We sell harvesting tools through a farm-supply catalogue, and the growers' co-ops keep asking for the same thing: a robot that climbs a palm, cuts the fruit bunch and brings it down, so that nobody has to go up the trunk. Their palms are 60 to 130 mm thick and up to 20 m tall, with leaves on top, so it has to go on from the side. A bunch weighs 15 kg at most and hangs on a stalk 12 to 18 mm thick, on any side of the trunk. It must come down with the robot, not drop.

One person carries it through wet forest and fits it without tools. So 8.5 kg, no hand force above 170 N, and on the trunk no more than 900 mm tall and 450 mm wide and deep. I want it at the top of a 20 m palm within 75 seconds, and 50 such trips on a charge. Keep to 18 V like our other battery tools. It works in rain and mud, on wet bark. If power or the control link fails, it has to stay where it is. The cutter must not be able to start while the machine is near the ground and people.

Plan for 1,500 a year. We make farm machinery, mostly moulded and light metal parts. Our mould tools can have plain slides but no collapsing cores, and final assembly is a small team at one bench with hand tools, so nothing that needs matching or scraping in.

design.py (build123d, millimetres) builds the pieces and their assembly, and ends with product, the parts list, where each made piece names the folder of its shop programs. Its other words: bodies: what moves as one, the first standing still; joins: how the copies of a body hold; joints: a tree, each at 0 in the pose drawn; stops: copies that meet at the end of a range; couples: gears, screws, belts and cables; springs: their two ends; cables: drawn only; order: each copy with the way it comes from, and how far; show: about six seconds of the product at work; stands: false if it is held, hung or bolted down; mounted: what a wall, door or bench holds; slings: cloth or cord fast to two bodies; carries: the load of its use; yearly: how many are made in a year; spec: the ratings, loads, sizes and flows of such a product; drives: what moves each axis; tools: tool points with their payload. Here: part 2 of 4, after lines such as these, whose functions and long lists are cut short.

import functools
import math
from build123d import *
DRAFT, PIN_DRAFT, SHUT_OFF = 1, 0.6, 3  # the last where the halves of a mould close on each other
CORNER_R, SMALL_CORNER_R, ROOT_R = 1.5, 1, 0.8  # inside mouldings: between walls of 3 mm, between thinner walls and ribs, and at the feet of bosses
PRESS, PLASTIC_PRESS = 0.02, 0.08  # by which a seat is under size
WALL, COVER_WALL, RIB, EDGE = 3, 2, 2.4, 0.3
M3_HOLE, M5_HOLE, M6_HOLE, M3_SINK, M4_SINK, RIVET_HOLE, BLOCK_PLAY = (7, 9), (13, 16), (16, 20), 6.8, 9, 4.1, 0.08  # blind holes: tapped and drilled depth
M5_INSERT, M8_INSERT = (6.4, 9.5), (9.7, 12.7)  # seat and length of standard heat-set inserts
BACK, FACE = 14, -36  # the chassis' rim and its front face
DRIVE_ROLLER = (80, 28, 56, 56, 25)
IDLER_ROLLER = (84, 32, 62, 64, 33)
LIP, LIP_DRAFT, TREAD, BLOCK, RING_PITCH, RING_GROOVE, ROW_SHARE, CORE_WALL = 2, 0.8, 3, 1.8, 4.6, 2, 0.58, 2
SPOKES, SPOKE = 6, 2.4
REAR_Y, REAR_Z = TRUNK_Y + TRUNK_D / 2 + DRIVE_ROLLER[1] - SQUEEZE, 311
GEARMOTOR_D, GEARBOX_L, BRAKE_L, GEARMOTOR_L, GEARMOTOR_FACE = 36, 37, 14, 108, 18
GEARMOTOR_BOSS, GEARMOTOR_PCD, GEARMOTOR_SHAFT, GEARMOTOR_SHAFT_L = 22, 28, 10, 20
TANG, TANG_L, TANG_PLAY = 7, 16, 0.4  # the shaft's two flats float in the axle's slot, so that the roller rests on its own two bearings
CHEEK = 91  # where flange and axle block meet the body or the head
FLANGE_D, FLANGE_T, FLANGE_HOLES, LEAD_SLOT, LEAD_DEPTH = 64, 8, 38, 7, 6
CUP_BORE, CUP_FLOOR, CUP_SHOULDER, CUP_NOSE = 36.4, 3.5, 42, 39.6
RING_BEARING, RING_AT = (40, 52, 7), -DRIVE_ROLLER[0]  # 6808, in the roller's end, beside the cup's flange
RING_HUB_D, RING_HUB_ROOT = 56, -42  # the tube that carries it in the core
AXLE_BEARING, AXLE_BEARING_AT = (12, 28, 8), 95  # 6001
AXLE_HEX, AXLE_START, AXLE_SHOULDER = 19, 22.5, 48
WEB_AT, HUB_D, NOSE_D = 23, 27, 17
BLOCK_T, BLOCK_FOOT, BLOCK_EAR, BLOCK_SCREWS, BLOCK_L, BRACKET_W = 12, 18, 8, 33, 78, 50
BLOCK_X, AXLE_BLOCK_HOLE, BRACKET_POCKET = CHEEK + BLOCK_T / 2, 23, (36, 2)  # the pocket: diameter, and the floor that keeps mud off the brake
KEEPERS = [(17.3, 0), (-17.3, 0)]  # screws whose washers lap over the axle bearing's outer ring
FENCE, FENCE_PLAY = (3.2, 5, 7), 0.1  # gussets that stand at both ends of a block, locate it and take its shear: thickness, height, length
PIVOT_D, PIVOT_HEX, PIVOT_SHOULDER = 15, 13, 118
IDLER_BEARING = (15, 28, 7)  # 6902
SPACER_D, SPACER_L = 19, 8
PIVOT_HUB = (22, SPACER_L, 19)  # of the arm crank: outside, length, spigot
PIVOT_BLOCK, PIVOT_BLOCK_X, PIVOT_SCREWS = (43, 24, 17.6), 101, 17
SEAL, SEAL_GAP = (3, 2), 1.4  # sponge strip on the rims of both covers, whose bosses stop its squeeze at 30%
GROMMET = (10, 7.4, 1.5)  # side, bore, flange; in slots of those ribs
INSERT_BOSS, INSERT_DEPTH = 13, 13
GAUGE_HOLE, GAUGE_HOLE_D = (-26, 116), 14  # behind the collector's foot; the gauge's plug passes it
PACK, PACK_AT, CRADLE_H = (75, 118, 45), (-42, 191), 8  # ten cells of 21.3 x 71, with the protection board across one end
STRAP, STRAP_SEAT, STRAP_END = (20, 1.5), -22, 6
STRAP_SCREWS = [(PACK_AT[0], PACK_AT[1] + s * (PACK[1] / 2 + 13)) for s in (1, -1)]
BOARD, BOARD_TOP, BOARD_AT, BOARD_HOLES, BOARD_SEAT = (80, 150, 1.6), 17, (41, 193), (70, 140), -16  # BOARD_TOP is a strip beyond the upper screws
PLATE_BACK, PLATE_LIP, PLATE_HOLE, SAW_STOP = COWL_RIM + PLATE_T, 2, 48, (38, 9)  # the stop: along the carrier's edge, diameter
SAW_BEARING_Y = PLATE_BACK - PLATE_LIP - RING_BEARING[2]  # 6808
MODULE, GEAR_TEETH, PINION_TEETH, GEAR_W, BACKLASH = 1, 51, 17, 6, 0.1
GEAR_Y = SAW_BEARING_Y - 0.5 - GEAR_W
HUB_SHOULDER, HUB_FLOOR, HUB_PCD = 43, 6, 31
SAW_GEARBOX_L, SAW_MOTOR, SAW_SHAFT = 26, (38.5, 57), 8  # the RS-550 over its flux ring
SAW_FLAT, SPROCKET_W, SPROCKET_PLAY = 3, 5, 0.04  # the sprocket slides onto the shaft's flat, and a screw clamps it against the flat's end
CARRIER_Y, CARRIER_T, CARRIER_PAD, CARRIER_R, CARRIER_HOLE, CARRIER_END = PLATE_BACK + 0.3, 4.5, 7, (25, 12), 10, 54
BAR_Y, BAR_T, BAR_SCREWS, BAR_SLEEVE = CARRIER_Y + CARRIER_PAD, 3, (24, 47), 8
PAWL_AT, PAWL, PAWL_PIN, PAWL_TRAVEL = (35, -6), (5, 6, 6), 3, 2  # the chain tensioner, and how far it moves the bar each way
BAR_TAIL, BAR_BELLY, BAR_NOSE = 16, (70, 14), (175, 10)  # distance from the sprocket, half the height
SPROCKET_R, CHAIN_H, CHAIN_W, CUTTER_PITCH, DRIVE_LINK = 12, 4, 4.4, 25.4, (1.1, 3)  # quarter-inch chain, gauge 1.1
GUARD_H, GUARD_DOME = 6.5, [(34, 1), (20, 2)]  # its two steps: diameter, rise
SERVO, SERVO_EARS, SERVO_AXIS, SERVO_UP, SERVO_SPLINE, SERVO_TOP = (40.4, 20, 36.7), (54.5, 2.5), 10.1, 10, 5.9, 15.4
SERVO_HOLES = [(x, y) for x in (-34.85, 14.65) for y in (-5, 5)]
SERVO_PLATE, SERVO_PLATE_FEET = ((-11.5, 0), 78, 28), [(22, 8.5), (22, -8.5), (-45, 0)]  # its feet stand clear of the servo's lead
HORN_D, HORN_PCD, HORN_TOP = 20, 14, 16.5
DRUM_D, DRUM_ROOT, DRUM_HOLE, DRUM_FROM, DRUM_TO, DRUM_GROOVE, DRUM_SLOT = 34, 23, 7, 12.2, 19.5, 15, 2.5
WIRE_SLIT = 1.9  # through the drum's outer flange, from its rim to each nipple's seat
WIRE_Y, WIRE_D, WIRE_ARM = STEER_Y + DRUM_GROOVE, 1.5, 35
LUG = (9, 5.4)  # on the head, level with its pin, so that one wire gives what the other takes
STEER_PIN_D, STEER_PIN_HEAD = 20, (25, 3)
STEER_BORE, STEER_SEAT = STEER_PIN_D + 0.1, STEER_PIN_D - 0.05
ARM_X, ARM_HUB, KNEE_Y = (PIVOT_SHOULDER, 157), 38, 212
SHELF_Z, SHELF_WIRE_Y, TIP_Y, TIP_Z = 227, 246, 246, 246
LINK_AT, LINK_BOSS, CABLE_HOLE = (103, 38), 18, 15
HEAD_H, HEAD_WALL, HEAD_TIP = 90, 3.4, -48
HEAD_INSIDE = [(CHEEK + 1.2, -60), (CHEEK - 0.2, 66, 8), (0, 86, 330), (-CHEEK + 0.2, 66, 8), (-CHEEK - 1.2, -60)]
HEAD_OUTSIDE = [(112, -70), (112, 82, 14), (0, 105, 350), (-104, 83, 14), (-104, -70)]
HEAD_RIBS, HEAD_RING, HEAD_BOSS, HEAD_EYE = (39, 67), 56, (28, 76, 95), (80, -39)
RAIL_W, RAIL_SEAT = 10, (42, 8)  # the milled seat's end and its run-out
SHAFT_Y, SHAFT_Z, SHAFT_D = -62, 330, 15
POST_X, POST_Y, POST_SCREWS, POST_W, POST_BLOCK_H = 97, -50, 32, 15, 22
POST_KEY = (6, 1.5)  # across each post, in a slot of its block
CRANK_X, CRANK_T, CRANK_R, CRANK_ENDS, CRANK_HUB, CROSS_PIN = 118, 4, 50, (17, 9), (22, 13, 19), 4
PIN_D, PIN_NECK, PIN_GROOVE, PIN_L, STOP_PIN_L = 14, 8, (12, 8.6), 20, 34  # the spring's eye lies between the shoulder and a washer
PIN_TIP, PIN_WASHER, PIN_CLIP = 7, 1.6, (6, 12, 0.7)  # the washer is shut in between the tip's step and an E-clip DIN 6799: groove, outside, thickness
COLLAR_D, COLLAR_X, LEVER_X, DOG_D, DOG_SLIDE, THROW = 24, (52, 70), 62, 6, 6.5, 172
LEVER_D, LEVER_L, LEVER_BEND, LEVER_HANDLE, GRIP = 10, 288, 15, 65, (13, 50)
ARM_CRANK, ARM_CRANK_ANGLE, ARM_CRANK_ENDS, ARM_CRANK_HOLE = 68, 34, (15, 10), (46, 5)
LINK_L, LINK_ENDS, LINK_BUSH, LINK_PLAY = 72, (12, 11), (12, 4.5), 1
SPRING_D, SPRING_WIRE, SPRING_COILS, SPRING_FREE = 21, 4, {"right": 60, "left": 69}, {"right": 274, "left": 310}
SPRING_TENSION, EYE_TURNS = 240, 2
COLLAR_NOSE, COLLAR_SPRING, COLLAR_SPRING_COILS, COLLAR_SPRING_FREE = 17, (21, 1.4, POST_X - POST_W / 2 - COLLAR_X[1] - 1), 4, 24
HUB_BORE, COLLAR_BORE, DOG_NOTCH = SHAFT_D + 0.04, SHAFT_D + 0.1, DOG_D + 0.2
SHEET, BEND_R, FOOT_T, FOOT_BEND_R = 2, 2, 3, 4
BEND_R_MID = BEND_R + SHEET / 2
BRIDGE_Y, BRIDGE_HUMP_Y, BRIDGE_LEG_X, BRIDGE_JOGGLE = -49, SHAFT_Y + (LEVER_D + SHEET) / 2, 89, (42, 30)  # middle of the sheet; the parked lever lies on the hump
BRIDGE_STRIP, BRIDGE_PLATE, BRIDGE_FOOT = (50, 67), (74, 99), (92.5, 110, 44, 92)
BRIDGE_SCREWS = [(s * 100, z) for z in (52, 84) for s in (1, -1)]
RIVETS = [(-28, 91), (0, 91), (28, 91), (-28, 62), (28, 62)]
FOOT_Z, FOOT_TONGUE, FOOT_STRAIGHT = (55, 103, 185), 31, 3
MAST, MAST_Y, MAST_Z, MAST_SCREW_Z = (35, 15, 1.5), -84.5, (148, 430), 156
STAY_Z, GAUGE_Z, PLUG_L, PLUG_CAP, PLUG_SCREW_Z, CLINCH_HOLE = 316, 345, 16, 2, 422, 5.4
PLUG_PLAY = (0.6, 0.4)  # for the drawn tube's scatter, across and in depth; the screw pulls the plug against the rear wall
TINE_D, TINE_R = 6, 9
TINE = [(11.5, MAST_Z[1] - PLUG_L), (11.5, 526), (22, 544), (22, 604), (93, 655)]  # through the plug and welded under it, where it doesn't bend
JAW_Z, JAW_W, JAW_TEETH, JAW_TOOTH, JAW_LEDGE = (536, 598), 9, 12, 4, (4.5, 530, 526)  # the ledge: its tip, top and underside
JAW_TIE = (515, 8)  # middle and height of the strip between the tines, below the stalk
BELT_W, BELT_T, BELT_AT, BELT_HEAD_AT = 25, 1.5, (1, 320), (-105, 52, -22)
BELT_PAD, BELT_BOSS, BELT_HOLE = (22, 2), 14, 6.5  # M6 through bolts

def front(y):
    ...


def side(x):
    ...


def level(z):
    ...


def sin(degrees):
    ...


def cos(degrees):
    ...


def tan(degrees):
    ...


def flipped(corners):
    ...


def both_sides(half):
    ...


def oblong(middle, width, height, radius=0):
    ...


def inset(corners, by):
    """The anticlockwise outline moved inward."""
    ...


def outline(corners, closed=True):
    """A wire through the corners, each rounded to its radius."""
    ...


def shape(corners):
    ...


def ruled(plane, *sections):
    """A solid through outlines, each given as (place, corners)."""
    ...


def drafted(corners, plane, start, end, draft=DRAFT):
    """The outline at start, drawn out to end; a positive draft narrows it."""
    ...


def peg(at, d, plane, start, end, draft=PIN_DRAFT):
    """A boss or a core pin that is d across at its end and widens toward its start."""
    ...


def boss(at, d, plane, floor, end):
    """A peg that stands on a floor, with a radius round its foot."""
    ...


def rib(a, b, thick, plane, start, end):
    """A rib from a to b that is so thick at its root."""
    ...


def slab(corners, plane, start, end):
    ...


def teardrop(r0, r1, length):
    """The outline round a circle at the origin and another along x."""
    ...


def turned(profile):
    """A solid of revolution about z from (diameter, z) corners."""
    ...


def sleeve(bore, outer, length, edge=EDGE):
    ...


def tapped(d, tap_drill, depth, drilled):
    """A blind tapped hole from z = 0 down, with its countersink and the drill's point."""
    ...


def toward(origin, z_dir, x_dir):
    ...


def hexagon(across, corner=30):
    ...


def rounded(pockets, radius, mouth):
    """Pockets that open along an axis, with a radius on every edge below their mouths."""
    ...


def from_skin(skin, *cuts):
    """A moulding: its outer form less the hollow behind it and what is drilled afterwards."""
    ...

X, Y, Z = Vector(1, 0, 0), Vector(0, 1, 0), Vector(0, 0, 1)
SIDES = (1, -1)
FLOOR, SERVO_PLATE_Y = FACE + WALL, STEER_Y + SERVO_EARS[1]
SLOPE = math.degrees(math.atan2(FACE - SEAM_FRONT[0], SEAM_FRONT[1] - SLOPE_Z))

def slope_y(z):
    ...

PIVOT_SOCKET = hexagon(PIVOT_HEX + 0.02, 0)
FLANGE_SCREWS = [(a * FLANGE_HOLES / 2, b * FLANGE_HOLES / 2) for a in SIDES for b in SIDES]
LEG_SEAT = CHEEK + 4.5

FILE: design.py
def head_inside():
    """The room between the legs: two rails on the right one carry the motor's flange."""
    with BuildPart() as room:
        add(slab(HEAD_INSIDE, level, -HEAD_H, HEAD_H))
        for z in (-FLANGE_HOLES / 2, FLANGE_HOLES / 2):
            rail = [(CHEEK + 3, z - RAIL_W / 2 - 1), (CHEEK + 3, z + RAIL_W / 2 + 1), (CHEEK + 0.1, z + RAIL_W / 2 - 1), (CHEEK + 0.1, z - RAIL_W / 2 + 1)]
            add(drafted(rail, front, -60, 80, -PIN_DRAFT), mode=Mode.SUBTRACT)
        add(peg((0, 0), HEAD_BOSS[0], front, HEAD_BOSS[2], HEAD_BOSS[1]), mode=Mode.SUBTRACT)
        # Slotted lugs for the steering wires' nipples
        wire = SHELF_WIRE_Y - REAR_Y
        add([drafted(oblong((s * WIRE_ARM, 0), *LUG, 1), front, HEAD_BOSS[2], wire - 3.5, PIN_DRAFT) for s in SIDES], mode=Mode.SUBTRACT)
        add([drafted(oblong((s * WIRE_ARM, 0), WIRE_D + 0.4, LUG[1] + 2), front, wire - 4, wire + 1) for s in SIDES])
    return room.part


def head_insert_holes():
    return [peg((-BLOCK_X, s * BLOCK_SCREWS), M5_INSERT[0], front, BLOCK_FOOT - 1, BLOCK_FOOT + INSERT_DEPTH, 0) for s in SIDES]


def head_beyond_tip(wall, draft):
    """What lies outside the right leg's round tip, or outside the inner face of its rim."""
    top, outside = HEAD_H / 2, HEAD_OUTSIDE[0][0]
    tip = [(HEAD_TIP, -top - 1, top - 2), (40, -top - 1), (40, top + 1), (HEAD_TIP, top + 1, top - 2)]
    with BuildPart() as beyond:
        add(slab(oblong((-45, 0), 90, 120), side, 0, outside + 2))
        add(drafted(inset(tip, wall), side, CHEEK - 1, outside + 3, draft), mode=Mode.SUBTRACT)
    return beyond.part


def head_pockets():
    """All that opens outward between the three flanges."""
    top, root, mouth, behind = HEAD_H / 2, inset(HEAD_INSIDE, -HEAD_WALL), inset(HEAD_OUTSIDE, -1), HEAD_BOSS[2] + 7
    belt_x, belt_y, belt_z = BELT_HEAD_AT
    with BuildPart() as pockets:
        add(slab(mouth, level, 1.2, top - 3))
        add(ruled(level, (1.2, mouth), (1.6, root), (top - 3.4, root), (top - 3, mouth)), mode=Mode.SUBTRACT)
        mirror(about=Plane.XY)
        # Ribs, ring and boss on the back
        add([rib((s * x, -top), (s * x, top), RIB + 0.2, front, 66, behind) for x in HEAD_RIBS for s in SIDES], mode=Mode.SUBTRACT)
        add([rib((0, s * (HEAD_RING / 2 - 1)), (0, s * top), RIB + 0.2, front, 66, behind) for s in SIDES], mode=Mode.SUBTRACT)
        add(peg((0, 0), HEAD_RING, front, 66, behind) - peg((0, 0), HEAD_RING - 2 * RIB, front, behind, 66), mode=Mode.SUBTRACT)
        add(peg((0, 0), HEAD_BOSS[0], front, HEAD_BOSS[1], behind), mode=Mode.SUBTRACT)
        # The rim of the right leg's tip; the left leg's end, with the belt's boss
        add(head_beyond_tip(HEAD_WALL, -DRAFT), mode=Mode.SUBTRACT)
        add(slab(oblong((0, HEAD_INSIDE[0][1]), 2 * CHEEK + 2, 40), level, -top, top), mode=Mode.SUBTRACT)
        add(drafted(oblong((BLOCK_FOOT + WALL - 60, 0), 120, 120), side, -CHEEK, belt_x - 5), mode=Mode.SUBTRACT)
        add([peg((belt_y, belt_z), BELT_BOSS, side, -CHEEK, belt_x - 1), rib((BLOCK_FOOT + 1, belt_z), (belt_y, belt_z), RIB + 0.2, side, -CHEEK, belt_x - 5)], mode=Mode.SUBTRACT)
    below_mouth = slab(inset(HEAD_OUTSIDE, -0.5), level, -top, top)
    return [pocket.fillet(SMALL_CORNER_R, [edge for edge in pocket.edges() if below_mouth.is_inside(edge @ 0.5)]) for pocket in pockets.solids()]


@functools.cache
def head_moulding():
    top, edge, within = HEAD_H / 2, HEAD_OUTSIDE, inset(HEAD_INSIDE, 3)
    with BuildPart() as head:
        add(ruled(level, (-top, within), (0.4 - top, edge), (top - 0.4, edge), (top, within)))
        add(head_pockets(), mode=Mode.SUBTRACT)
        add(peg((0, 0), HEAD_RING - 2 * RIB - 4, front, 102, HEAD_BOSS[2]), mode=Mode.SUBTRACT)
        add(peg(HEAD_EYE, 7, front, 66, 100) & slab(inset(edge, 0.3), level, -top, top))
        add(peg(HEAD_EYE, 3, front, 101, 72.5), mode=Mode.SUBTRACT)
        # The right leg's round tip and the screws' seats
        add(head_beyond_tip(0, DRAFT), mode=Mode.SUBTRACT)
        add([peg(at, 11, side, CHEEK + 2, LEG_SEAT) for at in FLANGE_SCREWS])
        # The left leg's end, with bosses for the axle block
        add([drafted(oblong((BLOCK_FOOT + 7, s * BLOCK_SCREWS), 18, INSERT_BOSS), side, -CHEEK - 2, edge[-1][0] + 0.6) for s in SIDES])
        add(slab(oblong((BLOCK_FOOT - 50, 0), 100, 120), side, 0, -110), mode=Mode.SUBTRACT)
        add([drafted(oblong((-BLOCK_X - 0.5, s * (BLOCK_L / 2 + FENCE_PLAY + 1.5)), BLOCK_T - 2, 3), front, BLOCK_FOOT, BLOCK_FOOT - 3) for s in SIDES])
        add([peg(BELT_HEAD_AT[1:], BELT_BOSS - 0.6, side, -CHEEK, BELT_HEAD_AT[0]), rib(BELT_HEAD_AT[1:], (68, BELT_HEAD_AT[2]), RIB + 0.2, side, -CHEEK, edge[-1][0] + 0.6)])
        add([head_inside(), peg(BELT_HEAD_AT[1:], BELT_HOLE, side, BELT_HEAD_AT[0], 1 - CHEEK)], mode=Mode.SUBTRACT)
        add(head_insert_holes(), mode=Mode.SUBTRACT)
        add([peg(at, 5.5, side, CHEEK - 1, LEG_SEAT + 1, 0) for at in FLANGE_SCREWS], mode=Mode.SUBTRACT)
        add(peg((0, 0), STEER_PIN_D - 1, front, 102, HEAD_BOSS[1] - 1), mode=Mode.SUBTRACT)
    return head.part


def head_belt_seat():
    """On the left leg's boss, with z out of it and x toward the body."""
    return toward(BELT_HEAD_AT, -X, -Y)


def make_head():
    end, radius = RAIL_SEAT
    seat = slab([(CHEEK - 20, HEAD_TIP - 5), (CHEEK, HEAD_TIP - 5), (CHEEK, end, radius), (CHEEK - 20, end)], level, -HEAD_H, HEAD_H)
    return from_skin(head_moulding(), [seat, peg((0, 0), STEER_SEAT, front, 102, HEAD_BOSS[1] - 1, 0)])


# ---------------------------------------------------------------- rollers

def crown(roller, z):
    """The tread's radius at z: an arc from the waist to the rims."""
    half, waist, rim = roller[:3]
    arc = (half ** 2 + (rim - waist) ** 2) / (2 * (rim - waist))
    return waist + arc - math.sqrt(arc ** 2 - z ** 2)


def contour(roller, under, z0, z1):
    """The arc that lies so far under the tread, as (radius, z)."""
    return Edge.make_three_point_arc(*[(crown(roller, z) - under, z) for z in (z0, (z0 + z1) / 2, z1)])


def between(*pieces):
    """A face through arcs and points, joined by straight lines."""
    ends = [(p @ 0, p @ 1) if isinstance(p, Edge) else (Vector(p), Vector(p)) for p in pieces]
    lines = [Edge.make_line(a[1], b[0]) for a, b in zip(ends, ends[1:] + ends[:1])]
    return Face(Wire(lines + [p for p in pieces if isinstance(p, Edge)]))


def spun(face, arc=360):
    return Solid.revolve(Plane.XZ.rotated((0, 0, -arc / 2 if arc < 360 else 0)) * face, arc, Axis.Z)


def tread(roller, filled=False):
    """One row of blocks on its strip of the sleeve, repeated all round."""
    half, _, rim, rows, rings = roller
    end, foot = half - LIP, BLOCK + 0.8
    grooves = [(k - (rings - 1) / 2) * RING_PITCH for k in range(rings)]
    plain = (end + grooves[-1]) / 2
    crest = [(-end, 0.3), (-plain, 0), *[(z + dz, dip) for z in grooves for dz, dip in ((-RING_GROOVE / 2, 0), (0, BLOCK - 0.4), (RING_GROOVE / 2, 0))], (plain, 0), (end, 0.3)]
    with BuildPart() as row:
        add(slab([(crown(roller, z) - dip, z) for z, dip in crest] + [(crown(roller, k * end / 8) - foot, k * end / 8) for k in range(8, -9, -1)], front, -4, 4))
        wide = 2 * rim * tan(ROW_SHARE * 180 / rows)
        add(slab([(0, 0), (2 * rim, -wide), (2 * rim, wide)], level, -half, half), mode=Mode.INTERSECT)
        add(spun(between(contour(roller, BLOCK, -end, end), (1, end), (1, -end)), 360 / rows))
        if not filled:
            add(core_skin(roller).rotate(Axis.Z, 180), mode=Mode.SUBTRACT)
    faces = sorted(row.faces(), key=lambda f: abs(f.center().Y / f.center().X))[:-2]
    return Solid(Shell([f.moved(Rot(0, 0, 360 * (k + 0.5) / rows)) for k in range(rows) for f in faces]))


def make_drive_tread():
    return tread(DRIVE_ROLLER)


def make_idler_tread():
    return tread(IDLER_ROLLER)


def core_skin(roller):
    half, _, rim = roller[:3]
    end = half - LIP - LIP_DRAFT
    with BuildSketch() as section:
        add(between((0, -half), (rim, -half), (rim, LIP - half), contour(roller, TREAD, -end, end), (rim, half - LIP), (rim, half), (0, half)))
        fillet(section.edges().filter_by(GeomType.CIRCLE).vertices(), CORNER_R)
    return spun(section.face())


def spoked_end(roller, floor, hub):
    """The pockets between the spokes of a roller's +z end, round a hub given as (radius, z) from its end down to the floor."""
    half = roller[0]
    room = spun(between(contour(roller, TREAD + CORE_WALL, floor, half + 1), *hub))
    with BuildPart() as pockets:
        add(room)
        for k in range(SPOKES // 2):
            add(rib((-70 * cos(k * 360 / SPOKES), -70 * sin(k * 360 / SPOKES)), (70 * cos(k * 360 / SPOKES), 70 * sin(k * 360 / SPOKES)), SPOKE, level, floor - 1, half + 2), mode=Mode.SUBTRACT)
        add(rounded(pockets, SMALL_CORNER_R, Axis.Z), mode=Mode.REPLACE)
        add(room & peg((0, 0), 4 * half, level, half - 5, half + 2, 0))  # the spokes end short of the rim
    return pockets.part


def drive_core_ends():
    """The hollows of the motor's end and of the spoked end."""
    half, seat, wide = DRIVE_ROLLER[0], RING_BEARING[1] - PLASTIC_PRESS, RING_BEARING[2]
    bore = CUP_NOSE / 2 + 1
    with BuildPart() as motor_end:
        add(spun(between((0, -half - 1), contour(DRIVE_ROLLER, TREAD + CORE_WALL, -half - 1, RING_HUB_ROOT), (RING_HUB_D / 2 + 0.4, RING_HUB_ROOT), (RING_HUB_D / 2, RING_AT),
                         (seat / 2 + 0.4, RING_AT), (seat / 2, RING_AT + 0.5), (seat / 2, RING_AT + wide), (seat / 2 - 1, RING_AT + wide), (seat / 2 - 1.4, RING_HUB_ROOT + 7),
                         (bore + 1.2, RING_HUB_ROOT + 19), (bore + 0.3, -8), (bore, WEB_AT), (0, WEB_AT))))
        for floor, radius in ((RING_HUB_ROOT, ROOT_R), (WEB_AT, SMALL_CORNER_R)):
            fillet(motor_end.edges().filter_by(GeomType.CIRCLE).filter_by_position(Axis.Z, floor - 0.1, floor + 0.1), radius)
        add(slab(hexagon(AXLE_HEX + 0.05), level, WEB_AT - 1, AXLE_SHOULDER))
    hub = [(NOSE_D / 2 + 0.5, half + 1), (NOSE_D / 2 + 0.9, AXLE_SHOULDER + 5), (HUB_D / 2 - 0.3, AXLE_SHOULDER + 3), (HUB_D / 2, WEB_AT + WALL)]
    with BuildPart() as spoked:
        add(spoked_end(DRIVE_ROLLER, WEB_AT + WALL, hub))
        add(peg((0, 0), AXLE_BEARING[0] + 0.1, level, AXLE_BEARING_AT, AXLE_SHOULDER))
    return motor_end.part, spoked.part


def drive_core_nose():
    return peg((0, 0), NOSE_D, level, DRIVE_ROLLER[0] - 1, AXLE_BEARING_AT, 0.8)


def make_drive_core():
    with BuildPart() as core:
        add([core_skin(DRIVE_ROLLER), drive_core_nose()])
        add(list(drive_core_ends()), mode=Mode.SUBTRACT)
    return core.part


def idler_core_ends():
    half, seat, wide = IDLER_ROLLER[0], IDLER_BEARING[1] - PLASTIC_PRESS, IDLER_BEARING[2]
    with BuildPart() as end:
        add(spoked_end(IDLER_ROLLER, RIB / 2, [(seat / 2 + 2.2, half + 1), (seat / 2 + 3, RIB / 2)]))
        add(turned([(0, half), (seat + 0.8, half), (seat, half - 0.5), (seat, half - wide), (seat - 1.2, half - wide), (seat - 2.7, 0), (0, 0)]))
    return end.part.mirror(Plane.XY), end.part


def make_idler_core():
    return from_skin(core_skin(IDLER_ROLLER), *idler_core_ends())


CUP_L = CHEEK + GEARMOTOR_FACE + CUP_FLOOR
GEARMOTOR_SCREWS = [(GEARMOTOR_PCD / 2 * cos(a), GEARMOTOR_PCD / 2 * sin(a)) for a in range(45, 360, 90)]


def cup_outside():
    """(diameter, z) from the nose down to the flange's outer face."""
    seat, shoulder = RING_BEARING[0], CHEEK + RING_AT
    return [(CUP_NOSE - 1, CUP_L), (CUP_NOSE, CUP_L - 0.5), (CUP_NOSE, shoulder + RING_BEARING[2] + 2), (seat, shoulder + RING_BEARING[2] + 1), (seat, shoulder), (CUP_SHOULDER, shoulder), (CUP_SHOULDER, FLANGE_T), (FLANGE_D, FLANGE_T), (FLANGE_D, 0)]


def make_motor_cup():
    with BuildPart() as cup:
        add(turned([*cup_outside(), (CUP_BORE + 1, 0), (CUP_BORE, 0.5), (CUP_BORE, CUP_L - CUP_FLOOR), (GEARMOTOR_BOSS + 0.1, CUP_L - CUP_FLOOR), (GEARMOTOR_BOSS + 0.1, CUP_L)]))
        with Locations(level(CUP_L)), Locations(*GEARMOTOR_SCREWS):
            CounterSinkHole(1.7, M3_SINK / 2, CUP_FLOOR, 90)
        with Locations(level(FLANGE_T)), Locations(*FLANGE_SCREWS):
            Hole(2.5, FLANGE_T)
        with Locations((0, FLANGE_D / 2, 0)):
            Box(LEAD_SLOT, FLANGE_D - 20, 2 * LEAD_DEPTH, mode=Mode.SUBTRACT)
    return cup.part


AXLE_L = AXLE_BEARING_AT + AXLE_BEARING[2] - 0.3 - AXLE_START
AXLE_SLOT = GEARMOTOR_FACE + GEARMOTOR_SHAFT_L - AXLE_START + 1


def make_drive_axle():
    journal, shoulder = AXLE_BEARING[0], AXLE_SHOULDER - AXLE_START
    with BuildPart() as axle:
        add(slab(hexagon(AXLE_HEX, 0), level, 0, AXLE_L))
        add(turned([(0, 0), (30, 0), (30, shoulder), (journal, shoulder), (journal, AXLE_L - 0.5), (journal - 1, AXLE_L), (0, AXLE_L)]), mode=Mode.INTERSECT)
        Box(2 * AXLE_HEX, TANG + TANG_PLAY, 2 * AXLE_SLOT, mode=Mode.SUBTRACT)
        add(Pos(0, 0, AXLE_L) * tapped(5, 4.2, *M5_HOLE), mode=Mode.SUBTRACT)
    return axle.part


def block_screw_holes(spacing, height):
    return [peg((s * spacing, height / 2), 5.5, front, -50, 50, 0) for s in SIDES]


def axle_block_outline():
    ear, top = BLOCK_FOOT - BLOCK_EAR, -BLOCK_FOOT
    return both_sides([(21, top, 17), (21, ear, 4.5), (BLOCK_L / 2, ear, 1), (BLOCK_L / 2, BLOCK_FOOT, 1)])


def make_axle_block():
    seat, wide = AXLE_BEARING[1] - PRESS, AXLE_BEARING[2]
    with BuildPart() as block:
        add(slab(axle_block_outline(), level, 0, BLOCK_T))
        add(turned([(0, 0), (AXLE_BLOCK_HOLE, 0), (AXLE_BLOCK_HOLE, BLOCK_T - wide), (seat, BLOCK_T - wide), (seat, BLOCK_T - 0.4), (seat + 0.8, BLOCK_T), (0, BLOCK_T)]), mode=Mode.SUBTRACT)
        add(block_screw_holes(BLOCK_SCREWS, BLOCK_T), mode=Mode.SUBTRACT)
        add([Pos(*at, BLOCK_T) * tapped(3, 2.5, *M3_HOLE) for at in KEEPERS], mode=Mode.SUBTRACT)
    return block.part


def motor_bracket_outline():
    ear, half = BLOCK_FOOT - BLOCK_EAR, BRACKET_W / 2
    return both_sides([(half, -half, 6), (half, ear, 3.6), (BLOCK_L / 2, ear, 1), (BLOCK_L / 2, BLOCK_FOOT, 1), (half, BLOCK_FOOT, 3.6), (half, half, 3)])


def make_motor_bracket():
    with BuildPart() as bracket:
        add(slab(motor_bracket_outline(), level, 0, BLOCK_T))
        add(peg((0, 0), BRACKET_POCKET[0], level, BRACKET_POCKET[1], BLOCK_T + 1, 0), mode=Mode.SUBTRACT)
        with Locations(*FLANGE_SCREWS):
            Hole(2.75)
        add(block_screw_holes(BLOCK_SCREWS, BLOCK_T), mode=Mode.SUBTRACT)
    return bracket.part


# ---------------------------------------------------------------- pivot, link and steering

def pivot_block_outline():
    return oblong((0, 0), *PIVOT_BLOCK[:2], 1.5)


def make_pivot_block():
    with BuildPart() as block:
        add(slab(pivot_block_outline(), level, 0, PIVOT_BLOCK[2]))
        Hole((PIVOT_D + BLOCK_PLAY) / 2)
        add(block_screw_holes(PIVOT_SCREWS, PIVOT_BLOCK[2]), mode=Mode.SUBTRACT)
    return block.part


PIVOT_SHOULDERS = (PIVOT_HUB[1] - PIVOT_SHOULDER, PIVOT_SHOULDER)
PIVOT_ENDS = (0.4 - PIVOT_SHOULDER - CRANK_T, ARM_X[1] - 0.3)  # short of both hubs, so that the screws clamp them


def make_pivot_shaft():
    with BuildPart() as shaft:
        add(peg((0, 0), PIVOT_D, level, *PIVOT_SHOULDERS, 0))
        add([slab(hexagon(PIVOT_HEX - 0.05), level, shoulder, end) for shoulder, end in zip(PIVOT_SHOULDERS, PIVOT_ENDS)])
        add([Pos(0, 0, end) * Rot(turn, 0, 0) * tapped(6, 5, *M6_HOLE) for end, turn in zip(PIVOT_ENDS, (180, 0))], mode=Mode.SUBTRACT)
    return shaft.part


def make_pivot_hub():
    outer, long, spigot = PIVOT_HUB
    with BuildPart() as hub:
        add(turned([(0, -long), (outer, -long), (outer, 0), (spigot, 0), (spigot, CRANK_T - 0.4), (spigot - 0.8, CRANK_T), (0, CRANK_T)]))
        add(slab(PIVOT_SOCKET, level, -long, CRANK_T), mode=Mode.SUBTRACT)
    return hub.part


SPACER = (PIVOT_D + 0.1, SPACER_D, SPACER_L)
LINK_BUSH_SIZES = (8.2, *LINK_BUSH)


def make_spacer():
    return sleeve(*SPACER)


def make_link_bush():
    return sleeve(*LINK_BUSH_SIZES)


def crank_face(ends, length, first):
    """A plate with the hole first at its origin, and a hole for a spring pin at its other end."""
    with BuildSketch() as face:
        add(teardrop(*ends, length))
        add(first, mode=Mode.SUBTRACT)
        with Locations((length, 0)):
            Circle(PIN_NECK / 2 + 0.05, mode=Mode.SUBTRACT)
    return face.sketch


def disc(d):
    return Face(Wire.make_circle(d / 2))


def plate(face, thick):
    with BuildPart() as part:
        extrude(face, thick, dir=Z)
    return part.part


def arm_crank_face():
    along, d = ARM_CRANK_HOLE
    return crank_face(ARM_CRANK_ENDS, ARM_CRANK, [disc(PIVOT_HUB[2] + 0.1), Pos(along, 0) * disc(d)])


def link_face():
    return crank_face(LINK_ENDS, LINK_L, disc(LINK_BUSH[0] + LINK_PLAY))


def tension_crank_face():
    return crank_face(CRANK_ENDS, CRANK_R, disc(CRANK_HUB[2] + 0.1))


def make_arm_crank():
    return plate(arm_crank_face(), CRANK_T)


def make_link():
    return plate(link_face(), CRANK_T)


def make_tension_crank():
    return plate(tension_crank_face(), CRANK_T)


PIN_SHOULDER, PIN_WASHER_AT = (PIN_GROOVE[0] + s * PIN_GROOVE[1] / 2 for s in (-1, 1))
PIN_CLIP_GROOVE = (PIN_WASHER_AT + PIN_WASHER, PIN_WASHER_AT + PIN_WASHER + PIN_CLIP[2] + 0.1)


def spring_pin(tail):
    """z = 0 lies on the crank's outer face."""
    low, high = PIN_CLIP_GROOVE
    return turned([(0, -tail), (PIN_NECK - 1, -tail), (PIN_NECK, 0.5 - tail), (PIN_NECK, 0), (PIN_D, 0), (PIN_D, PIN_SHOULDER), (PIN_NECK, PIN_SHOULDER),
                   (PIN_NECK, PIN_WASHER_AT), (PIN_TIP, PIN_WASHER_AT), (PIN_TIP, low), (PIN_CLIP[0], low), (PIN_CLIP[0], high), (PIN_TIP, high),
                   (PIN_TIP, PIN_L - EDGE), (PIN_TIP - 2 * EDGE, PIN_L), (0, PIN_L)])


def make_spring_pin():
    return spring_pin(CRANK_T)


def make_stop_pin():
    return spring_pin(STOP_PIN_L)


STEER_PIN_L = HEAD_BOSS[2] + REAR_Y - KNEE_Y + 1.1

def make_steering_pin():
    head, thick = STEER_PIN_HEAD
    with BuildPart() as pin:
        add(turned([(0, -thick), (head - 1, -thick), (head, 0.5 - thick), (head, 0), (STEER_PIN_D, 0), (STEER_PIN_D, STEER_PIN_L - 0.8), (STEER_PIN_D - 1, STEER_PIN_L), (0, STEER_PIN_L)]))
        add(Pos(0, 0, STEER_PIN_L) * tapped(6, 5, *M6_HOLE), mode=Mode.SUBTRACT)
    return pin.part


DRUM_H, DRUM_RECESS = DRUM_TO - DRUM_FROM, HORN_TOP - DRUM_FROM
DRUM_SLOT_ENDS = [DRUM_GROOVE - DRUM_FROM + s * DRUM_SLOT / 2 for s in (-1, 1)]
DRUM_SCREWS = [(0, s * HORN_PCD / 2) for s in SIDES]
DRUM_NIPPLES = [(DRUM_ROOT / 2 + 2.5) * Vector(cos(a), sin(a)) for a in (-25, 25)]


def make_steering_drum():
    low, high = DRUM_SLOT_ENDS
    with BuildPart() as drum:
        add(turned([(HORN_D + 0.1, 0), (DRUM_D, 0), (DRUM_D, low), (DRUM_ROOT, low), (DRUM_ROOT, high), (DRUM_D, high), (DRUM_D, DRUM_H), (DRUM_HOLE, DRUM_H), (DRUM_HOLE, DRUM_RECESS), (HORN_D + 0.1, DRUM_RECESS)]))
        with Locations(*DRUM_SCREWS):
            Hole(1.7)
        with Locations(*DRUM_NIPPLES):  # seats of the wires' barrel nipples
            Hole(1.5)
        with BuildSketch(level(high)):
            for at in DRUM_NIPPLES:
                SlotCenterPoint(at * 1.2, at, WIRE_SLIT)
        extrude(amount=DRUM_H, mode=Mode.SUBTRACT)
    return drum.part


def servo_plate_face():
    with BuildSketch() as face:
        add(shape(oblong(*SERVO_PLATE, 4)))
        add(shape(oblong((SERVO_AXIS - SERVO[0] / 2, 0), SERVO[0] + 0.6, SERVO[1] + 0.6, 1)), mode=Mode.SUBTRACT)
        for places, d in ((SERVO_HOLES, 3.4), (SERVO_PLATE_FEET, 4)):
            with Locations(*places):
                Circle(d / 2, mode=Mode.SUBTRACT)
    return face.sketch


def make_servo_plate():
    return plate(servo_plate_face(), SHEET)


# ---------------------------------------------------------------- tensioner

def tension_block_outline():
    return oblong((0, 0), POST_SCREWS + POST_W, POST_W, POST_W / 2 - 0.2)


def make_tension_block():
    with BuildPart() as block:
        add(slab(tension_block_outline(), level, 0, POST_BLOCK_H))
        with GridLocations(POST_SCREWS, 0, 2, 1):
            Hole(2.75)
        add(peg((0, POST_Y - SHAFT_Y), SHAFT_D + BLOCK_PLAY, front, -POST_W, POST_W, 0), mode=Mode.SUBTRACT)
        Box(POST_KEY[0] + 0.1, 2 * POST_W, 2 * POST_KEY[1] + 0.6, mode=Mode.SUBTRACT)
    return block.part


def block_cap_face():
    with BuildSketch() as face:
        SlotOverall(POST_SCREWS + POST_W, POST_W)
        with GridLocations(POST_SCREWS, 0, 2, 1):
            Circle(2.75, mode=Mode.SUBTRACT)
    return face.sketch


def make_block_cap():
    return plate(block_cap_face(), SHEET)


SHAFT_END, CROSS_PIN_X, DOG_X = CRANK_X + CRANK_T, CRANK_X - CRANK_HUB[1] / 2, COLLAR_X[0] + DOG_D / 2
SHAFT_HOLES = [(x, d - PRESS) for x, d in ((-CROSS_PIN_X, CROSS_PIN), (DOG_X, DOG_D), (CROSS_PIN_X, CROSS_PIN))]


def make_tension_shaft():
    with BuildPart() as shaft:
        Cylinder(SHAFT_D / 2, 2 * SHAFT_END)
        chamfer(shaft.edges().filter_by(GeomType.CIRCLE), 0.5)
        add([peg((0, z), d, side, -SHAFT_D, SHAFT_D, 0) for z, d in SHAFT_HOLES], mode=Mode.SUBTRACT)
    return shaft.part


def make_crank_hub():
    outer, long, spigot = CRANK_HUB
    with BuildPart() as hub:
        add(turned([(HUB_BORE, -long), (outer, -long), (outer, 0), (spigot, 0), (spigot, CRANK_T - 0.4), (spigot - 0.8, CRANK_T), (HUB_BORE, CRANK_T)]))
        add(peg((0, -long / 2), CROSS_PIN - PRESS, side, -outer, outer, 0), mode=Mode.SUBTRACT)
    return hub.part


COLLAR_L = COLLAR_X[1] - COLLAR_X[0]
COLLAR_END = COLLAR_L + COLLAR_SPRING[2] - DOG_SLIDE
LEVER_ROOT = COLLAR_D / 2 - 2.5


def make_lever_collar():
    """Two notches, a throw apart, take the shaft's dog pin: one with the lever parked, one with it raised. A thumb on the collar slides it off the pin."""
    with BuildPart() as collar:
        add(turned([(COLLAR_BORE, 0), (COLLAR_D, 0), (COLLAR_D, COLLAR_L), (COLLAR_NOSE, COLLAR_L), (COLLAR_NOSE, COLLAR_END), (COLLAR_BORE, COLLAR_END)]))
        for angle in (0, THROW):
            with Locations(Rot(0, 0, angle) * Pos(COLLAR_D / 2, 0, 0)):
                Box(COLLAR_D - 4, DOG_NOTCH, 2 * DOG_D, mode=Mode.SUBTRACT)
        add(peg((0, LEVER_X - COLLAR_X[0]), LEVER_D + 0.1, front, LEVER_ROOT, COLLAR_D, 0), mode=Mode.SUBTRACT)
    return collar.part


def rod(path, d):
    """Round bar bent through the corners of a path in the XY plane."""
    line = outline(path, closed=False)
    with BuildPart() as bar:
        with BuildSketch(Plane(Vector(*path[0][:2]), z_dir=Vector(*path[1][:2]) - Vector(*path[0][:2]))):
            Circle(d / 2)
        sweep(path=line)
    return bar.part


LEVER_PATH = [(0, -LEVER_ROOT), (0, -LEVER_L, LEVER_BEND), (LEVER_HANDLE, -LEVER_L)]


def make_lever():
    """Welded all round, down to the floor of its seat in the collar; the bead is ground to a hollow of R3 before the two are hardened."""
    return rod(LEVER_PATH, LEVER_D)


# The cranks stand past dead centre, with the stop pin against the left pillar
CRANK_LEAN = math.degrees(math.asin(((slope_y(SHAFT_Z) - SHAFT_Y) * cos(SLOPE) - PIN_NECK / 2) / CRANK_R)) - SLOPE
CRANK_WAY = Vector(0, sin(CRANK_LEAN), cos(CRANK_LEAN))
CRANK_PIN = Vector(0, SHAFT_Y, SHAFT_Z) + CRANK_WAY * CRANK_R
LINK_X = ARM_X[0] - (LINK_BUSH[1] + CRANK_T) / 2
LINK_WAY = (CRANK_PIN - Vector(0, *LINK_AT)).normalized()
ARM_CRANK_WAY = Vector(0, cos(ARM_CRANK_ANGLE), sin(ARM_CRANK_ANGLE))


def spring_ends(hand):
    """The crests of the two hooks, round the necks of their pins."""
    groove = CRANK_T + PIN_GROOVE[0]
    if hand == "right":
        top, low = CRANK_PIN + X * (CRANK_X + groove), Vector(LINK_X + groove, *LINK_AT) + LINK_WAY * LINK_L
    else:
        top, low = CRANK_PIN - X * (CRANK_X + groove), ARM_CRANK_WAY * ARM_CRANK - X * (PIVOT_SHOULDER + groove)
    past = (top - low).normalized() * (PIN_NECK + SPRING_WIRE) / 2
    return low - past, top + past


def spring_length(hand):
    low, top = spring_ends(hand)
    return round((top - low).length, 1)


def coil(outer, wire, length):
    with BuildPart() as spring:
        with BuildSketch():
            Circle(outer / 2)
            Circle(outer / 2 - wire, mode=Mode.SUBTRACT)
        extrude(amount=length)
    return spring.part


def hooked_coil(length):
    eye = (SPRING_D - SPRING_WIRE) / 2
    with BuildPart() as spring:
        add(Pos(0, 0, 2 * eye - SPRING_WIRE) * coil(SPRING_D, SPRING_WIRE, length - 4 * eye + 2 * SPRING_WIRE))
        for z in (eye, length - eye):
            with BuildSketch(level(z)):
                with Locations((eye, 0)):
                    SlotOverall(EYE_TURNS * SPRING_WIRE, SPRING_WIRE - 0.02, rotation=90)
            revolve(axis=Axis((0, 0, z), Y))
        Box(2 * SPRING_D, 2 * SPRING_D, length, align=(Align.CENTER, Align.CENTER, Align.MIN), mode=Mode.INTERSECT)
    return spring.part


def make_right_spring():
    return hooked_coil(spring_length("right"))


def make_left_spring():
    return hooked_coil(spring_length("left"))


def make_collar_spring():
    return coil(*COLLAR_SPRING)


# ---------------------------------------------------------------- saw

def gear_face(teeth):
    """Involute teeth of 20 degrees, one of them on +x."""
    pitch = MODULE * teeth / 2
    base, root, tip = pitch * cos(20), pitch - 1.25 * MODULE, pitch + MODULE

    def flank(r, k, way):
        roll = math.acos(min(base / r, 1))
        half = (math.pi * MODULE / 2 - BACKLASH) / (2 * pitch) + tan(20) - math.radians(20) - math.tan(roll) + roll
        angle = 2 * math.pi * k / teeth + way * half
        return r * math.cos(angle), r * math.sin(angle)

    return between(*[Edge.make_three_point_arc(*[flank(r, k, way) for r in (root, pitch, tip)[::-way]]) for k in range(teeth) for way in (-1, 1)])


HUB_L, CARRIER_BOSS = PLATE_BACK - PLATE_LIP - GEAR_Y, CARRIER_Y - PLATE_BACK + PLATE_LIP
HUB_SCREWS = [(HUB_PCD / 2 * cos(a), HUB_PCD / 2 * sin(a)) for a in range(45, 360, 90)]
SAW_MOTOR_HOLES = [(GEARMOTOR_PCD / 2 * cos(a), GEARMOTOR_PCD / 2 * sin(a)) for a in range(0, 360, 90)]
HUB_RECESS, SAW_MOTOR_Y = GEARMOTOR_D + 0.3, GEAR_Y + HUB_L - HUB_FLOOR


def hub_outside():
    """(diameter, z) from the journal's end down to the gear."""
    journal, shoulder = RING_BEARING[0], SAW_BEARING_Y - GEAR_Y
    return [(journal - 1, HUB_L), (journal, HUB_L - 0.5), (journal, shoulder), (HUB_SHOULDER, shoulder), (HUB_SHOULDER, GEAR_W)]


def make_saw_hub():
    with BuildPart() as hub:
        extrude(gear_face(GEAR_TEETH), GEAR_W, dir=Z)
        add(turned([(0, HUB_L), *hub_outside(), (0, GEAR_W)]))
        add(turned([(0, 0), (HUB_RECESS, 0), (HUB_RECESS, HUB_L - HUB_FLOOR), (GEARMOTOR_BOSS + 0.1, HUB_L - HUB_FLOOR), (GEARMOTOR_BOSS + 0.1, HUB_L), (0, HUB_L)]), mode=Mode.SUBTRACT)
        with Locations(level(HUB_L)):
            with Locations(*HUB_SCREWS):
                Hole(2, HUB_FLOOR)
            with Locations(*SAW_MOTOR_HOLES):
                CounterSinkHole(1.7, M3_SINK / 2, HUB_FLOOR, 90)
    return hub.part


CARRIER_LAND = oblong((BAR_TAIL + 25, 0), 50, 21.6, 4)
PAWL_POCKET = oblong(PAWL_AT, PAWL[0] + 2 * PAWL_TRAVEL + 4.4, PAWL[1] + 0.2, 1.5)
PAWL_SCREW_Z = CARRIER_PAD / 2


def carrier_face():
    """A teardrop whose tip is cut off square, as a seat for the tension screw."""
    with BuildSketch() as face:
        add(teardrop(*CARRIER_R, BAR_SCREWS[1]))
        Rectangle(2 * CARRIER_END, 60, mode=Mode.INTERSECT)
    return face.sketch.face()


def make_saw_carrier():
    with BuildPart() as carrier:
        extrude(carrier_face(), CARRIER_T, dir=Z)
        extrude(carrier_face() & shape(CARRIER_LAND), CARRIER_PAD, dir=Z)
        add(peg((0, 0), HUB_SHOULDER, level, -CARRIER_BOSS, 0, 0))  # shuts the bearing's inner ring in
        Hole(CARRIER_HOLE / 2)
        with Locations(*[(x, 0) for x in BAR_SCREWS]):
            Hole(2.5)
        with Locations(level(CARRIER_T)), Locations(*HUB_SCREWS):
            CounterSinkHole(2.25, M4_SINK / 2, CARRIER_T + CARRIER_BOSS, 90)
        add([slab(PAWL_POCKET, level, 0, CARRIER_PAD), peg((PAWL_AT[1], PAWL_SCREW_Z), 3.2, side, CARRIER_END, PAWL_AT[0], 0)], mode=Mode.SUBTRACT)
    return carrier.part


GUARD_SEAT = CARRIER_PAD - CARRIER_T + BAR_T
GUARD_TOP = GUARD_SEAT + GUARD_H


def tapering_drop(by, low, high, draft):
    sections = [teardrop(*[r - by - (z - low) * tan(draft) for r in CARRIER_R], BAR_SCREWS[1]).outer_wire().moved(Pos(0, 0, z)) for z in (low, high)]
    return Solid.make_loft(sections, ruled=True)


def sprocket_cover_skin():
    with BuildPart() as skin:
        add(tapering_drop(0, 0, GUARD_TOP, 3))
        fillet(skin.faces().sort_by(Axis.Z)[-1].edges(), 2)
        add([peg((0, 0), d, level, GUARD_TOP - 0.1, GUARD_TOP + rise, 45) for d, rise in GUARD_DOME])
        add([peg((x, 0), BAR_SLEEVE - PLASTIC_PRESS, level, GUARD_TOP + 1, GUARD_SEAT - 1, 0) for x in BAR_SCREWS], mode=Mode.SUBTRACT)
    return skin.part


def sprocket_cover_hollow():
    with BuildPart() as hollow:
        add(tapering_drop(2.2, -1, GUARD_TOP - 2.2, 3))
        fillet(hollow.faces().sort_by(Axis.Z)[-1].edges(), SMALL_CORNER_R)
        add([peg((0, 0), d - 3, level, GUARD_TOP - 2.3, GUARD_TOP - 2.2 + rise, 45) for d, rise in GUARD_DOME])
        add(drafted(oblong((45, 0), 74, 60), level, -1, GUARD_SEAT + CHAIN_W / 2, 5))  # where the chain comes out
        add([boss((x, 0), BAR_SLEEVE + 4.4, level, GUARD_TOP - 2.2, GUARD_SEAT) for x in BAR_SCREWS], mode=Mode.SUBTRACT)
    return hollow.part


def make_sprocket_cover():
    return from_skin(sprocket_cover_skin(), sprocket_cover_hollow())


# ---------------------------------------------------------------- collector

def strip(path, thick):
    """The section of a bent sheet, from the corners of its middle line."""
    points = [Vector(*c[:2]) for c in path]
    ways = [(b - a).normalized() for a, b in zip(points, points[1:])]
    sides = []
    for by in (-thick / 2, thick / 2):
        moved = [p + Vector(-come.Y - go.Y, come.X + go.X) * (by / (1 + come.dot(go))) for p, come, go in zip(points, ways[:1] + ways, ways + ways[-1:])]
        radii = [0, *[c[2] - math.copysign(1, come.cross(go).Z) * by for c, come, go in zip(path[1:], ways, ways[1:])], 0]
        sides.append([(p.X, p.Y, r) for p, r in zip(moved, radii)])
    return sides[0] + sides[1][::-1]


def bridge_path():
    r, (x, angle) = BEND_R_MID, BRIDGE_JOGGLE
    seat = FACE - SHEET / 2
    half = [(x, BRIDGE_Y, r), (x + (BRIDGE_Y - BRIDGE_HUMP_Y) / tan(angle), BRIDGE_HUMP_Y, r), (BRIDGE_LEG_X, BRIDGE_HUMP_Y, r), (BRIDGE_LEG_X, seat, r), (BRIDGE_FOOT[1], seat)]
    return flipped(half) + half


def bridge_outline(foot, end):
    """Seen from the front, or laid flat: foot and end are where the feet begin and end."""
    (low, high), (wide, top), (foot_low, foot_high) = BRIDGE_STRIP, BRIDGE_PLATE, BRIDGE_FOOT[2:]
    return both_sides([(foot, low), (foot, foot_low, 2), (end, foot_low, 2), (end, foot_high, 2), (foot, foot_high, 2), (foot, high), (wide / 2, high, 1.5), (wide / 2, top, 1.5)])


def make_bridge():
    with BuildPart() as bridge:
        add(slab(strip(bridge_path(), SHEET), level, 30, 110))
        add(slab(bridge_outline(*BRIDGE_FOOT[:2]), front, -70, FACE + 1), mode=Mode.INTERSECT)
        add([peg(at, d, front, -70, FACE + 1, 0) for places, d in ((BRIDGE_SCREWS, 5.5), (RIVETS, RIVET_HOLE)) for at in places], mode=Mode.SUBTRACT)
    return bridge.part


def foot_path():
    r, tab, tongue = FOOT_BEND_R + FOOT_T / 2, BRIDGE_Y + (SHEET + FOOT_T) / 2, MAST_Y - MAST[1] / 2 + MAST[2] + FOOT_T / 2
    return [(tab, FOOT_Z[0]), (tab, FOOT_Z[1], r), (tongue, FOOT_Z[1] + tab - tongue, r), (tongue, FOOT_Z[2])]


def make_mast_foot():
    path, wide, narrow = foot_path(), BRIDGE_PLATE[0] / 2, FOOT_TONGUE / 2
    knee, neck = (Vector(0, *corner[:2]) for corner in path[1:3])
    long = (neck - knee).length
    taper = both_sides([(wide, -100), (wide, FOOT_STRAIGHT), (narrow, long - FOOT_STRAIGHT), (narrow, long + 100)])
    with BuildPart() as foot:
        add(slab(strip(path, FOOT_T), side, -50, 50))
        add(slab(both_sides([(wide, FOOT_Z[0], 2), (wide, MAST_SCREW_Z), (narrow, MAST_SCREW_Z), (narrow, FOOT_Z[2], 4)]), front, -100, -40), mode=Mode.INTERSECT)
        add(slab(taper, Plane(knee, X, X.cross(neck - knee)).offset, -60, 60), mode=Mode.INTERSECT)
        add([peg(at, d, front, -100, -40, 0) for places, d in (([(0, MAST_SCREW_Z)], CLINCH_HOLE), (RIVETS, RIVET_HOLE)) for at in places], mode=Mode.SUBTRACT)
    return foot.part


MAST_HOLES = [(0, MAST_SCREW_Z, -1, 4.5), (0, STAY_Z, 1, 7), (0, PLUG_SCREW_Z, 1, 4.5)]  # x, z, wall, diameter


def make_mast():
    wide, deep, wall = MAST
    with BuildPart() as mast:
        with BuildSketch(level(MAST_Z[0])):
            Rectangle(wide, deep)
            Rectangle(wide - 2 * wall, deep - 2 * wall, mode=Mode.SUBTRACT)
        extrude(amount=MAST_Z[1] - MAST_Z[0])
        add([peg((x, z), d, front, 0, way * deep, 0) for x, z, way, d in MAST_HOLES], mode=Mode.SUBTRACT)
    return mast.part


PLUG_SECTION = oblong((0, PLUG_PLAY[1] / 2), MAST[0] - 2 * MAST[2] - PLUG_PLAY[0], MAST[1] - 2 * MAST[2] - PLUG_PLAY[1], 1)


def make_mast_plug():
    """z = 0 lies on the mast's end."""
    with BuildPart() as plug:
        add([slab(oblong((0, 0), *MAST[:2]), level, 0, PLUG_CAP), slab(PLUG_SECTION, level, -PLUG_L, 0)])
        add([peg((s * TINE[0][0], 0), TINE_D + 0.1, level, PLUG_CAP, -PLUG_L, 0) for s in SIDES], mode=Mode.SUBTRACT)
        add(peg((0, PLUG_SCREW_Z - MAST_Z[1]), 4, front, -MAST[1], MAST[1], 0), mode=Mode.SUBTRACT)
    return plug.part


TINE_PATH = [TINE[0], *[(*c, TINE_R) for c in TINE[1:-1]], TINE[-1]]


def make_tine():
    return rod(TINE_PATH, TINE_D)


def jaw_face():
    bends, (tip, top, under) = strip(TINE_PATH, TINE_D)[::-1][1:3], JAW_LEDGE
    back, pitch = TINE[2][0] - TINE_D / 2, (JAW_Z[1] - JAW_Z[0]) / JAW_TEETH
    teeth = [p for k in range(JAW_TEETH) for p in ((back - JAW_W + JAW_TOOTH * (k < JAW_TEETH - 1), JAW_Z[1] - k * pitch), (back - JAW_W, JAW_Z[1] - (k + 1) * pitch + 0.5), (back - JAW_W, JAW_Z[1] - (k + 1) * pitch))]
    return shape([(bends[0][0], under - 6), *bends, (back, JAW_Z[1]), *teeth[:-3], (back - JAW_W, teeth[-3][1] - 1), (tip, top), (tip, under)])


def make_jaw():
    return plate(jaw_face(), SHEET)


def make_jaw_tie():
    """Keeps the tines together when the stalk wedges the jaws apart."""
    middle, high = JAW_TIE
    return plate(shape(oblong((0, middle), 2 * TINE[0][0] - TINE_D, high)), SHEET)


def make_controller():
    with BuildPart() as board:
        with BuildSketch():
            add(shape(oblong((0, BOARD_TOP / 2), BOARD[0], BOARD[1] + BOARD_TOP)))
            with GridLocations(*BOARD_HOLES, 2, 2):
                Circle(1.6, mode=Mode.SUBTRACT)
        extrude(amount=BOARD[2])
    return board.part


def strap_path():
    """(along the pack, out of its bosses)"""
    thick, r = STRAP[1], 1.5 * STRAP[1]
    x, top = PACK[1] / 2 + thick / 2 + 1, PACK[2] + FLOOR - STRAP_SEAT + thick / 2
    half = [(x, top, r), (x, thick / 2, r), (STRAP_SCREWS[0][1] - PACK_AT[1] + STRAP_END, thick / 2)]
    return flipped(half) + half


def make_pack_strap():
    with BuildPart() as strap:
        add(slab(strip(strap_path(), STRAP[1]), front, -STRAP[0] / 2, STRAP[0] / 2))
        with GridLocations(STRAP_SCREWS[0][1] - STRAP_SCREWS[1][1], 0, 2, 1):
            Hole(2, 5)
    return strap.part


# ---------------------------------------------------------------- bought parts

HEADS = {  # diameter and height of the head, size of the key
    "ISO4762": {3: (5.5, 3, 2.5), 4: (7, 4, 3), 5: (8.5, 5, 4)},
    "ISO7380": {3: (5.7, 1.65, 2), 5: (9.5, 2.75, 3), 6: (10.5, 3.3, 4), 8: (14, 4.4, 5)},
    "ISO10642": {3: (6.72, 1.86, 2), 4: (8.96, 2.48, 2.5)},
    "TAPPING": {2.9: (5.5, 2.4, 2), 3.5: (6.6, 2.9, 2.4), 4.8: (9.1, 4, 3.2)},
}


@functools.cache
def screw(kind, d, length):
    head, high, key = HEADS[kind][d]
    tip = [(0, -length), (0.2 * d, -length), (d, 0.8 * d - length)] if kind == "TAPPING" else [(0, -length), (0.76 * d, -length), (d, 0.12 * d - length)]
    top = {"ISO4762": [(d, 0), (head, 0), (head, 0.9 * high), (0.9 * head, high), (0, high)],
           "ISO7380": [(d, 0), (head, 0), (head, 0.15 * high), (0.8 * head, 0.62 * high), (0.48 * head, high), (0, high)],
           "ISO10642": [(d, -high), (head, 0), (0, 0)],
           "TAPPING": [(d, 0), (head, 0), (head, 0.58 * high), (0.68 * head, high), (0, high)]}[kind]
    with BuildPart() as part:
        add(turned(tip + top))
        add(slab(hexagon(key), level, top[-1][1] - 0.55 * high, top[-1][1] + 1), mode=Mode.SUBTRACT)
    return part.part


def nut(d, across, high, collar=0):
    with BuildPart() as part:
        with BuildSketch():
            RegularPolygon(across / 2, 6, major_radius=False)
        extrude(amount=high)
        if collar:
            add(peg((0, 0), across * 0.85, level, high, high + collar, 0))
        Hole(d / 2)
    return part.part


def ring(bore, outer, low, high):
    return turned([(bore, low), (outer, low), (outer, high), (bore, high)])


def make_hexagon_bolt():  # M6 x 16
    with BuildPart() as bolt:
        with BuildSketch():
            RegularPolygon(5, 6, major_radius=False)
        extrude(amount=4)
        add(peg((0, 0), 6, level, 0, -16, 0))
    return bolt.part


def make_rivet():
    grip = SHEET + FOOT_T
    return turned([(0, -grip - 2.4), (4.4, -grip - 1.7), (7, -grip), (4, -grip), (4, 0), (7, 0), (4.4, 1.7), (0, 2.4)])


def make_clinch_nut():  # M4
    return turned([(4, -0.9), (CLINCH_HOLE, -0.9), (CLINCH_HOLE, 0), (7.9, 0), (7.9, 2), (4, 2)])


def dowel(d, length):
    return turned([(0, 0), (d - 0.35, 0), (d, 0.65), (d, length - 0.3), (d - 0.6, length), (0, length)])


def rim_seal(half):
    wide, thick = SEAL
    with BuildPart() as seal:
        with BuildSketch():
            add(shape(both_sides(half)))
            add(shape(inset(both_sides(half), wide)), mode=Mode.SUBTRACT)
        extrude(amount=thick)
    return seal.part


def make_grommet():
    size, bore, flange = GROMMET
    with BuildPart() as grommet:
        Box(size, size, WALL)
        add([slab(oblong((0, -flange / 2), size + 2 * flange, size + flange), level, s * 1.1, s * (1.1 + flange)) for s in SIDES])
        Hole(bore / 2)
        with Locations((0, size / 2)):  # the slit through which the cables are laid in
            Box(0.3, size, size, mode=Mode.SUBTRACT)
    return grommet.part


def make_gauge_grommet():
    hole, flange = GAUGE_HOLE_D, GAUGE_HOLE_D + 2.4
    with BuildPart() as grommet:
        add(turned([(3, 1.5), (flange, 1.5), (flange, 0), (hole, 0), (hole, -COVER_WALL), (flange, -COVER_WALL), (hole - 1, -COVER_WALL - 1.5), (3, -COVER_WALL - 1.5)]))
        with Locations((hole / 2, 0)):
            Box(hole, 0.3, hole, mode=Mode.SUBTRACT)
    return grommet.part


def make_pin_clip():
    groove, outer, thick = PIN_CLIP
    with BuildPart() as clip:
        add(ring(groove, outer, 0, thick))
        with Locations((outer / 2, 0)):
            Box(outer, 0.87 * groove, outer, mode=Mode.SUBTRACT)
    return clip.part


def make_rivet_nut():  # M5
    return turned([(5.6, 1), (10, 1), (10, 0), (7, 0), (7, -11.6), (6.2, -12), (5, -12), (5, -6.5), (5.6, -6.5)])


def bearing(sizes, inner_outside):
    bore, outer, wide = sizes
    return ring(bore, inner_outside, 0, wide), ring(inner_outside + 0.3, outer, 0, wide)


def flatted_shaft(d, low, high, shoulder):
    """The flat runs from the shoulder to the end."""
    with BuildPart() as shaft:
        add(peg((0, 0), d, level, low, high, 0))
        add(slab(oblong((SAW_FLAT + (d - SAW_SHAFT) / 2 + 2, 0), 4, d), level, shoulder, high), mode=Mode.SUBTRACT)
    return shaft.part


def gearbox(shaft, behind, screws):
    """The 36 mm planetary gearbox, with what follows it as (diameter, z) down to the axis."""
    with BuildPart() as motor:
        add(turned([(0, -12), (shaft + 0.06, -12), (shaft + 0.06, 2.5), (GEARMOTOR_BOSS, 2.5), (GEARMOTOR_BOSS, 0), (GEARMOTOR_D, 0), *behind]))
        with Locations(*screws):
            Hole(1.5, 7)
    return motor.part


def make_gear_motor():
    can, brake, end = GEARMOTOR_D - 0.2, GEARMOTOR_D - 4, BRAKE_L - GEARMOTOR_L
    return gearbox(GEARMOTOR_SHAFT, [(GEARMOTOR_D, -GEARBOX_L), (can, -GEARBOX_L), (can, end), (brake, end), (brake, -GEARMOTOR_L), (0, -GEARMOTOR_L)], GEARMOTOR_SCREWS)


def make_gear_motor_shaft():
    with BuildPart() as shaft:
        add(peg((0, 0), GEARMOTOR_SHAFT, level, -11.9, GEARMOTOR_SHAFT_L, 0))
        with Locations(level(GEARMOTOR_SHAFT_L)), GridLocations(TANG + 4, 0, 2, 1):
            Box(4, GEARMOTOR_SHAFT, 2 * TANG_L, mode=Mode.SUBTRACT)
    return shaft.part


SAW_MOTOR_L = SAW_GEARBOX_L + SAW_MOTOR[1]


def make_saw_motor():
    can, flux_ring, start, end = GEARMOTOR_D - 0.2, SAW_MOTOR[0], -SAW_GEARBOX_L, -SAW_MOTOR_L
    behind = [(GEARMOTOR_D, start), (can, start), (can, start - 12), (flux_ring, start - 12), (flux_ring, end + 14), (can, end + 14), (can, end), (13, end), (13, end - 4), (0, end - 4)]
    with BuildPart() as motor:
        add(gearbox(SAW_SHAFT, behind, SAW_MOTOR_HOLES))
        with Locations((0, 0, end - 2.5)), GridLocations(26, 0, 2, 1):  # terminals
            Box(0.6, 4.8, 5)
    return motor.part


def chain_line(by=0):
    """The bar's rails round sprocket and nose, moved outward."""
    (belly, swell), (nose, small), tail = BAR_BELLY, BAR_NOSE, SPROCKET_R + by
    arcs = [((0, tail), (-tail, 0), (0, -tail)), ((0, -tail), (belly, -swell - by), (nose, -small - by)),
            ((nose, -small - by), (nose + small + by, 0), (nose, small + by)), ((nose, small + by), (belly, swell + by), (0, tail))]
    return Wire([Edge.make_three_point_arc(*arc) for arc in arcs])


def chain_band(inner, outer, thick):
    return Solid.extrude(Face(chain_line(outer), [chain_line(inner)]).moved(Pos(0, 0, -thick / 2)), Z * thick)
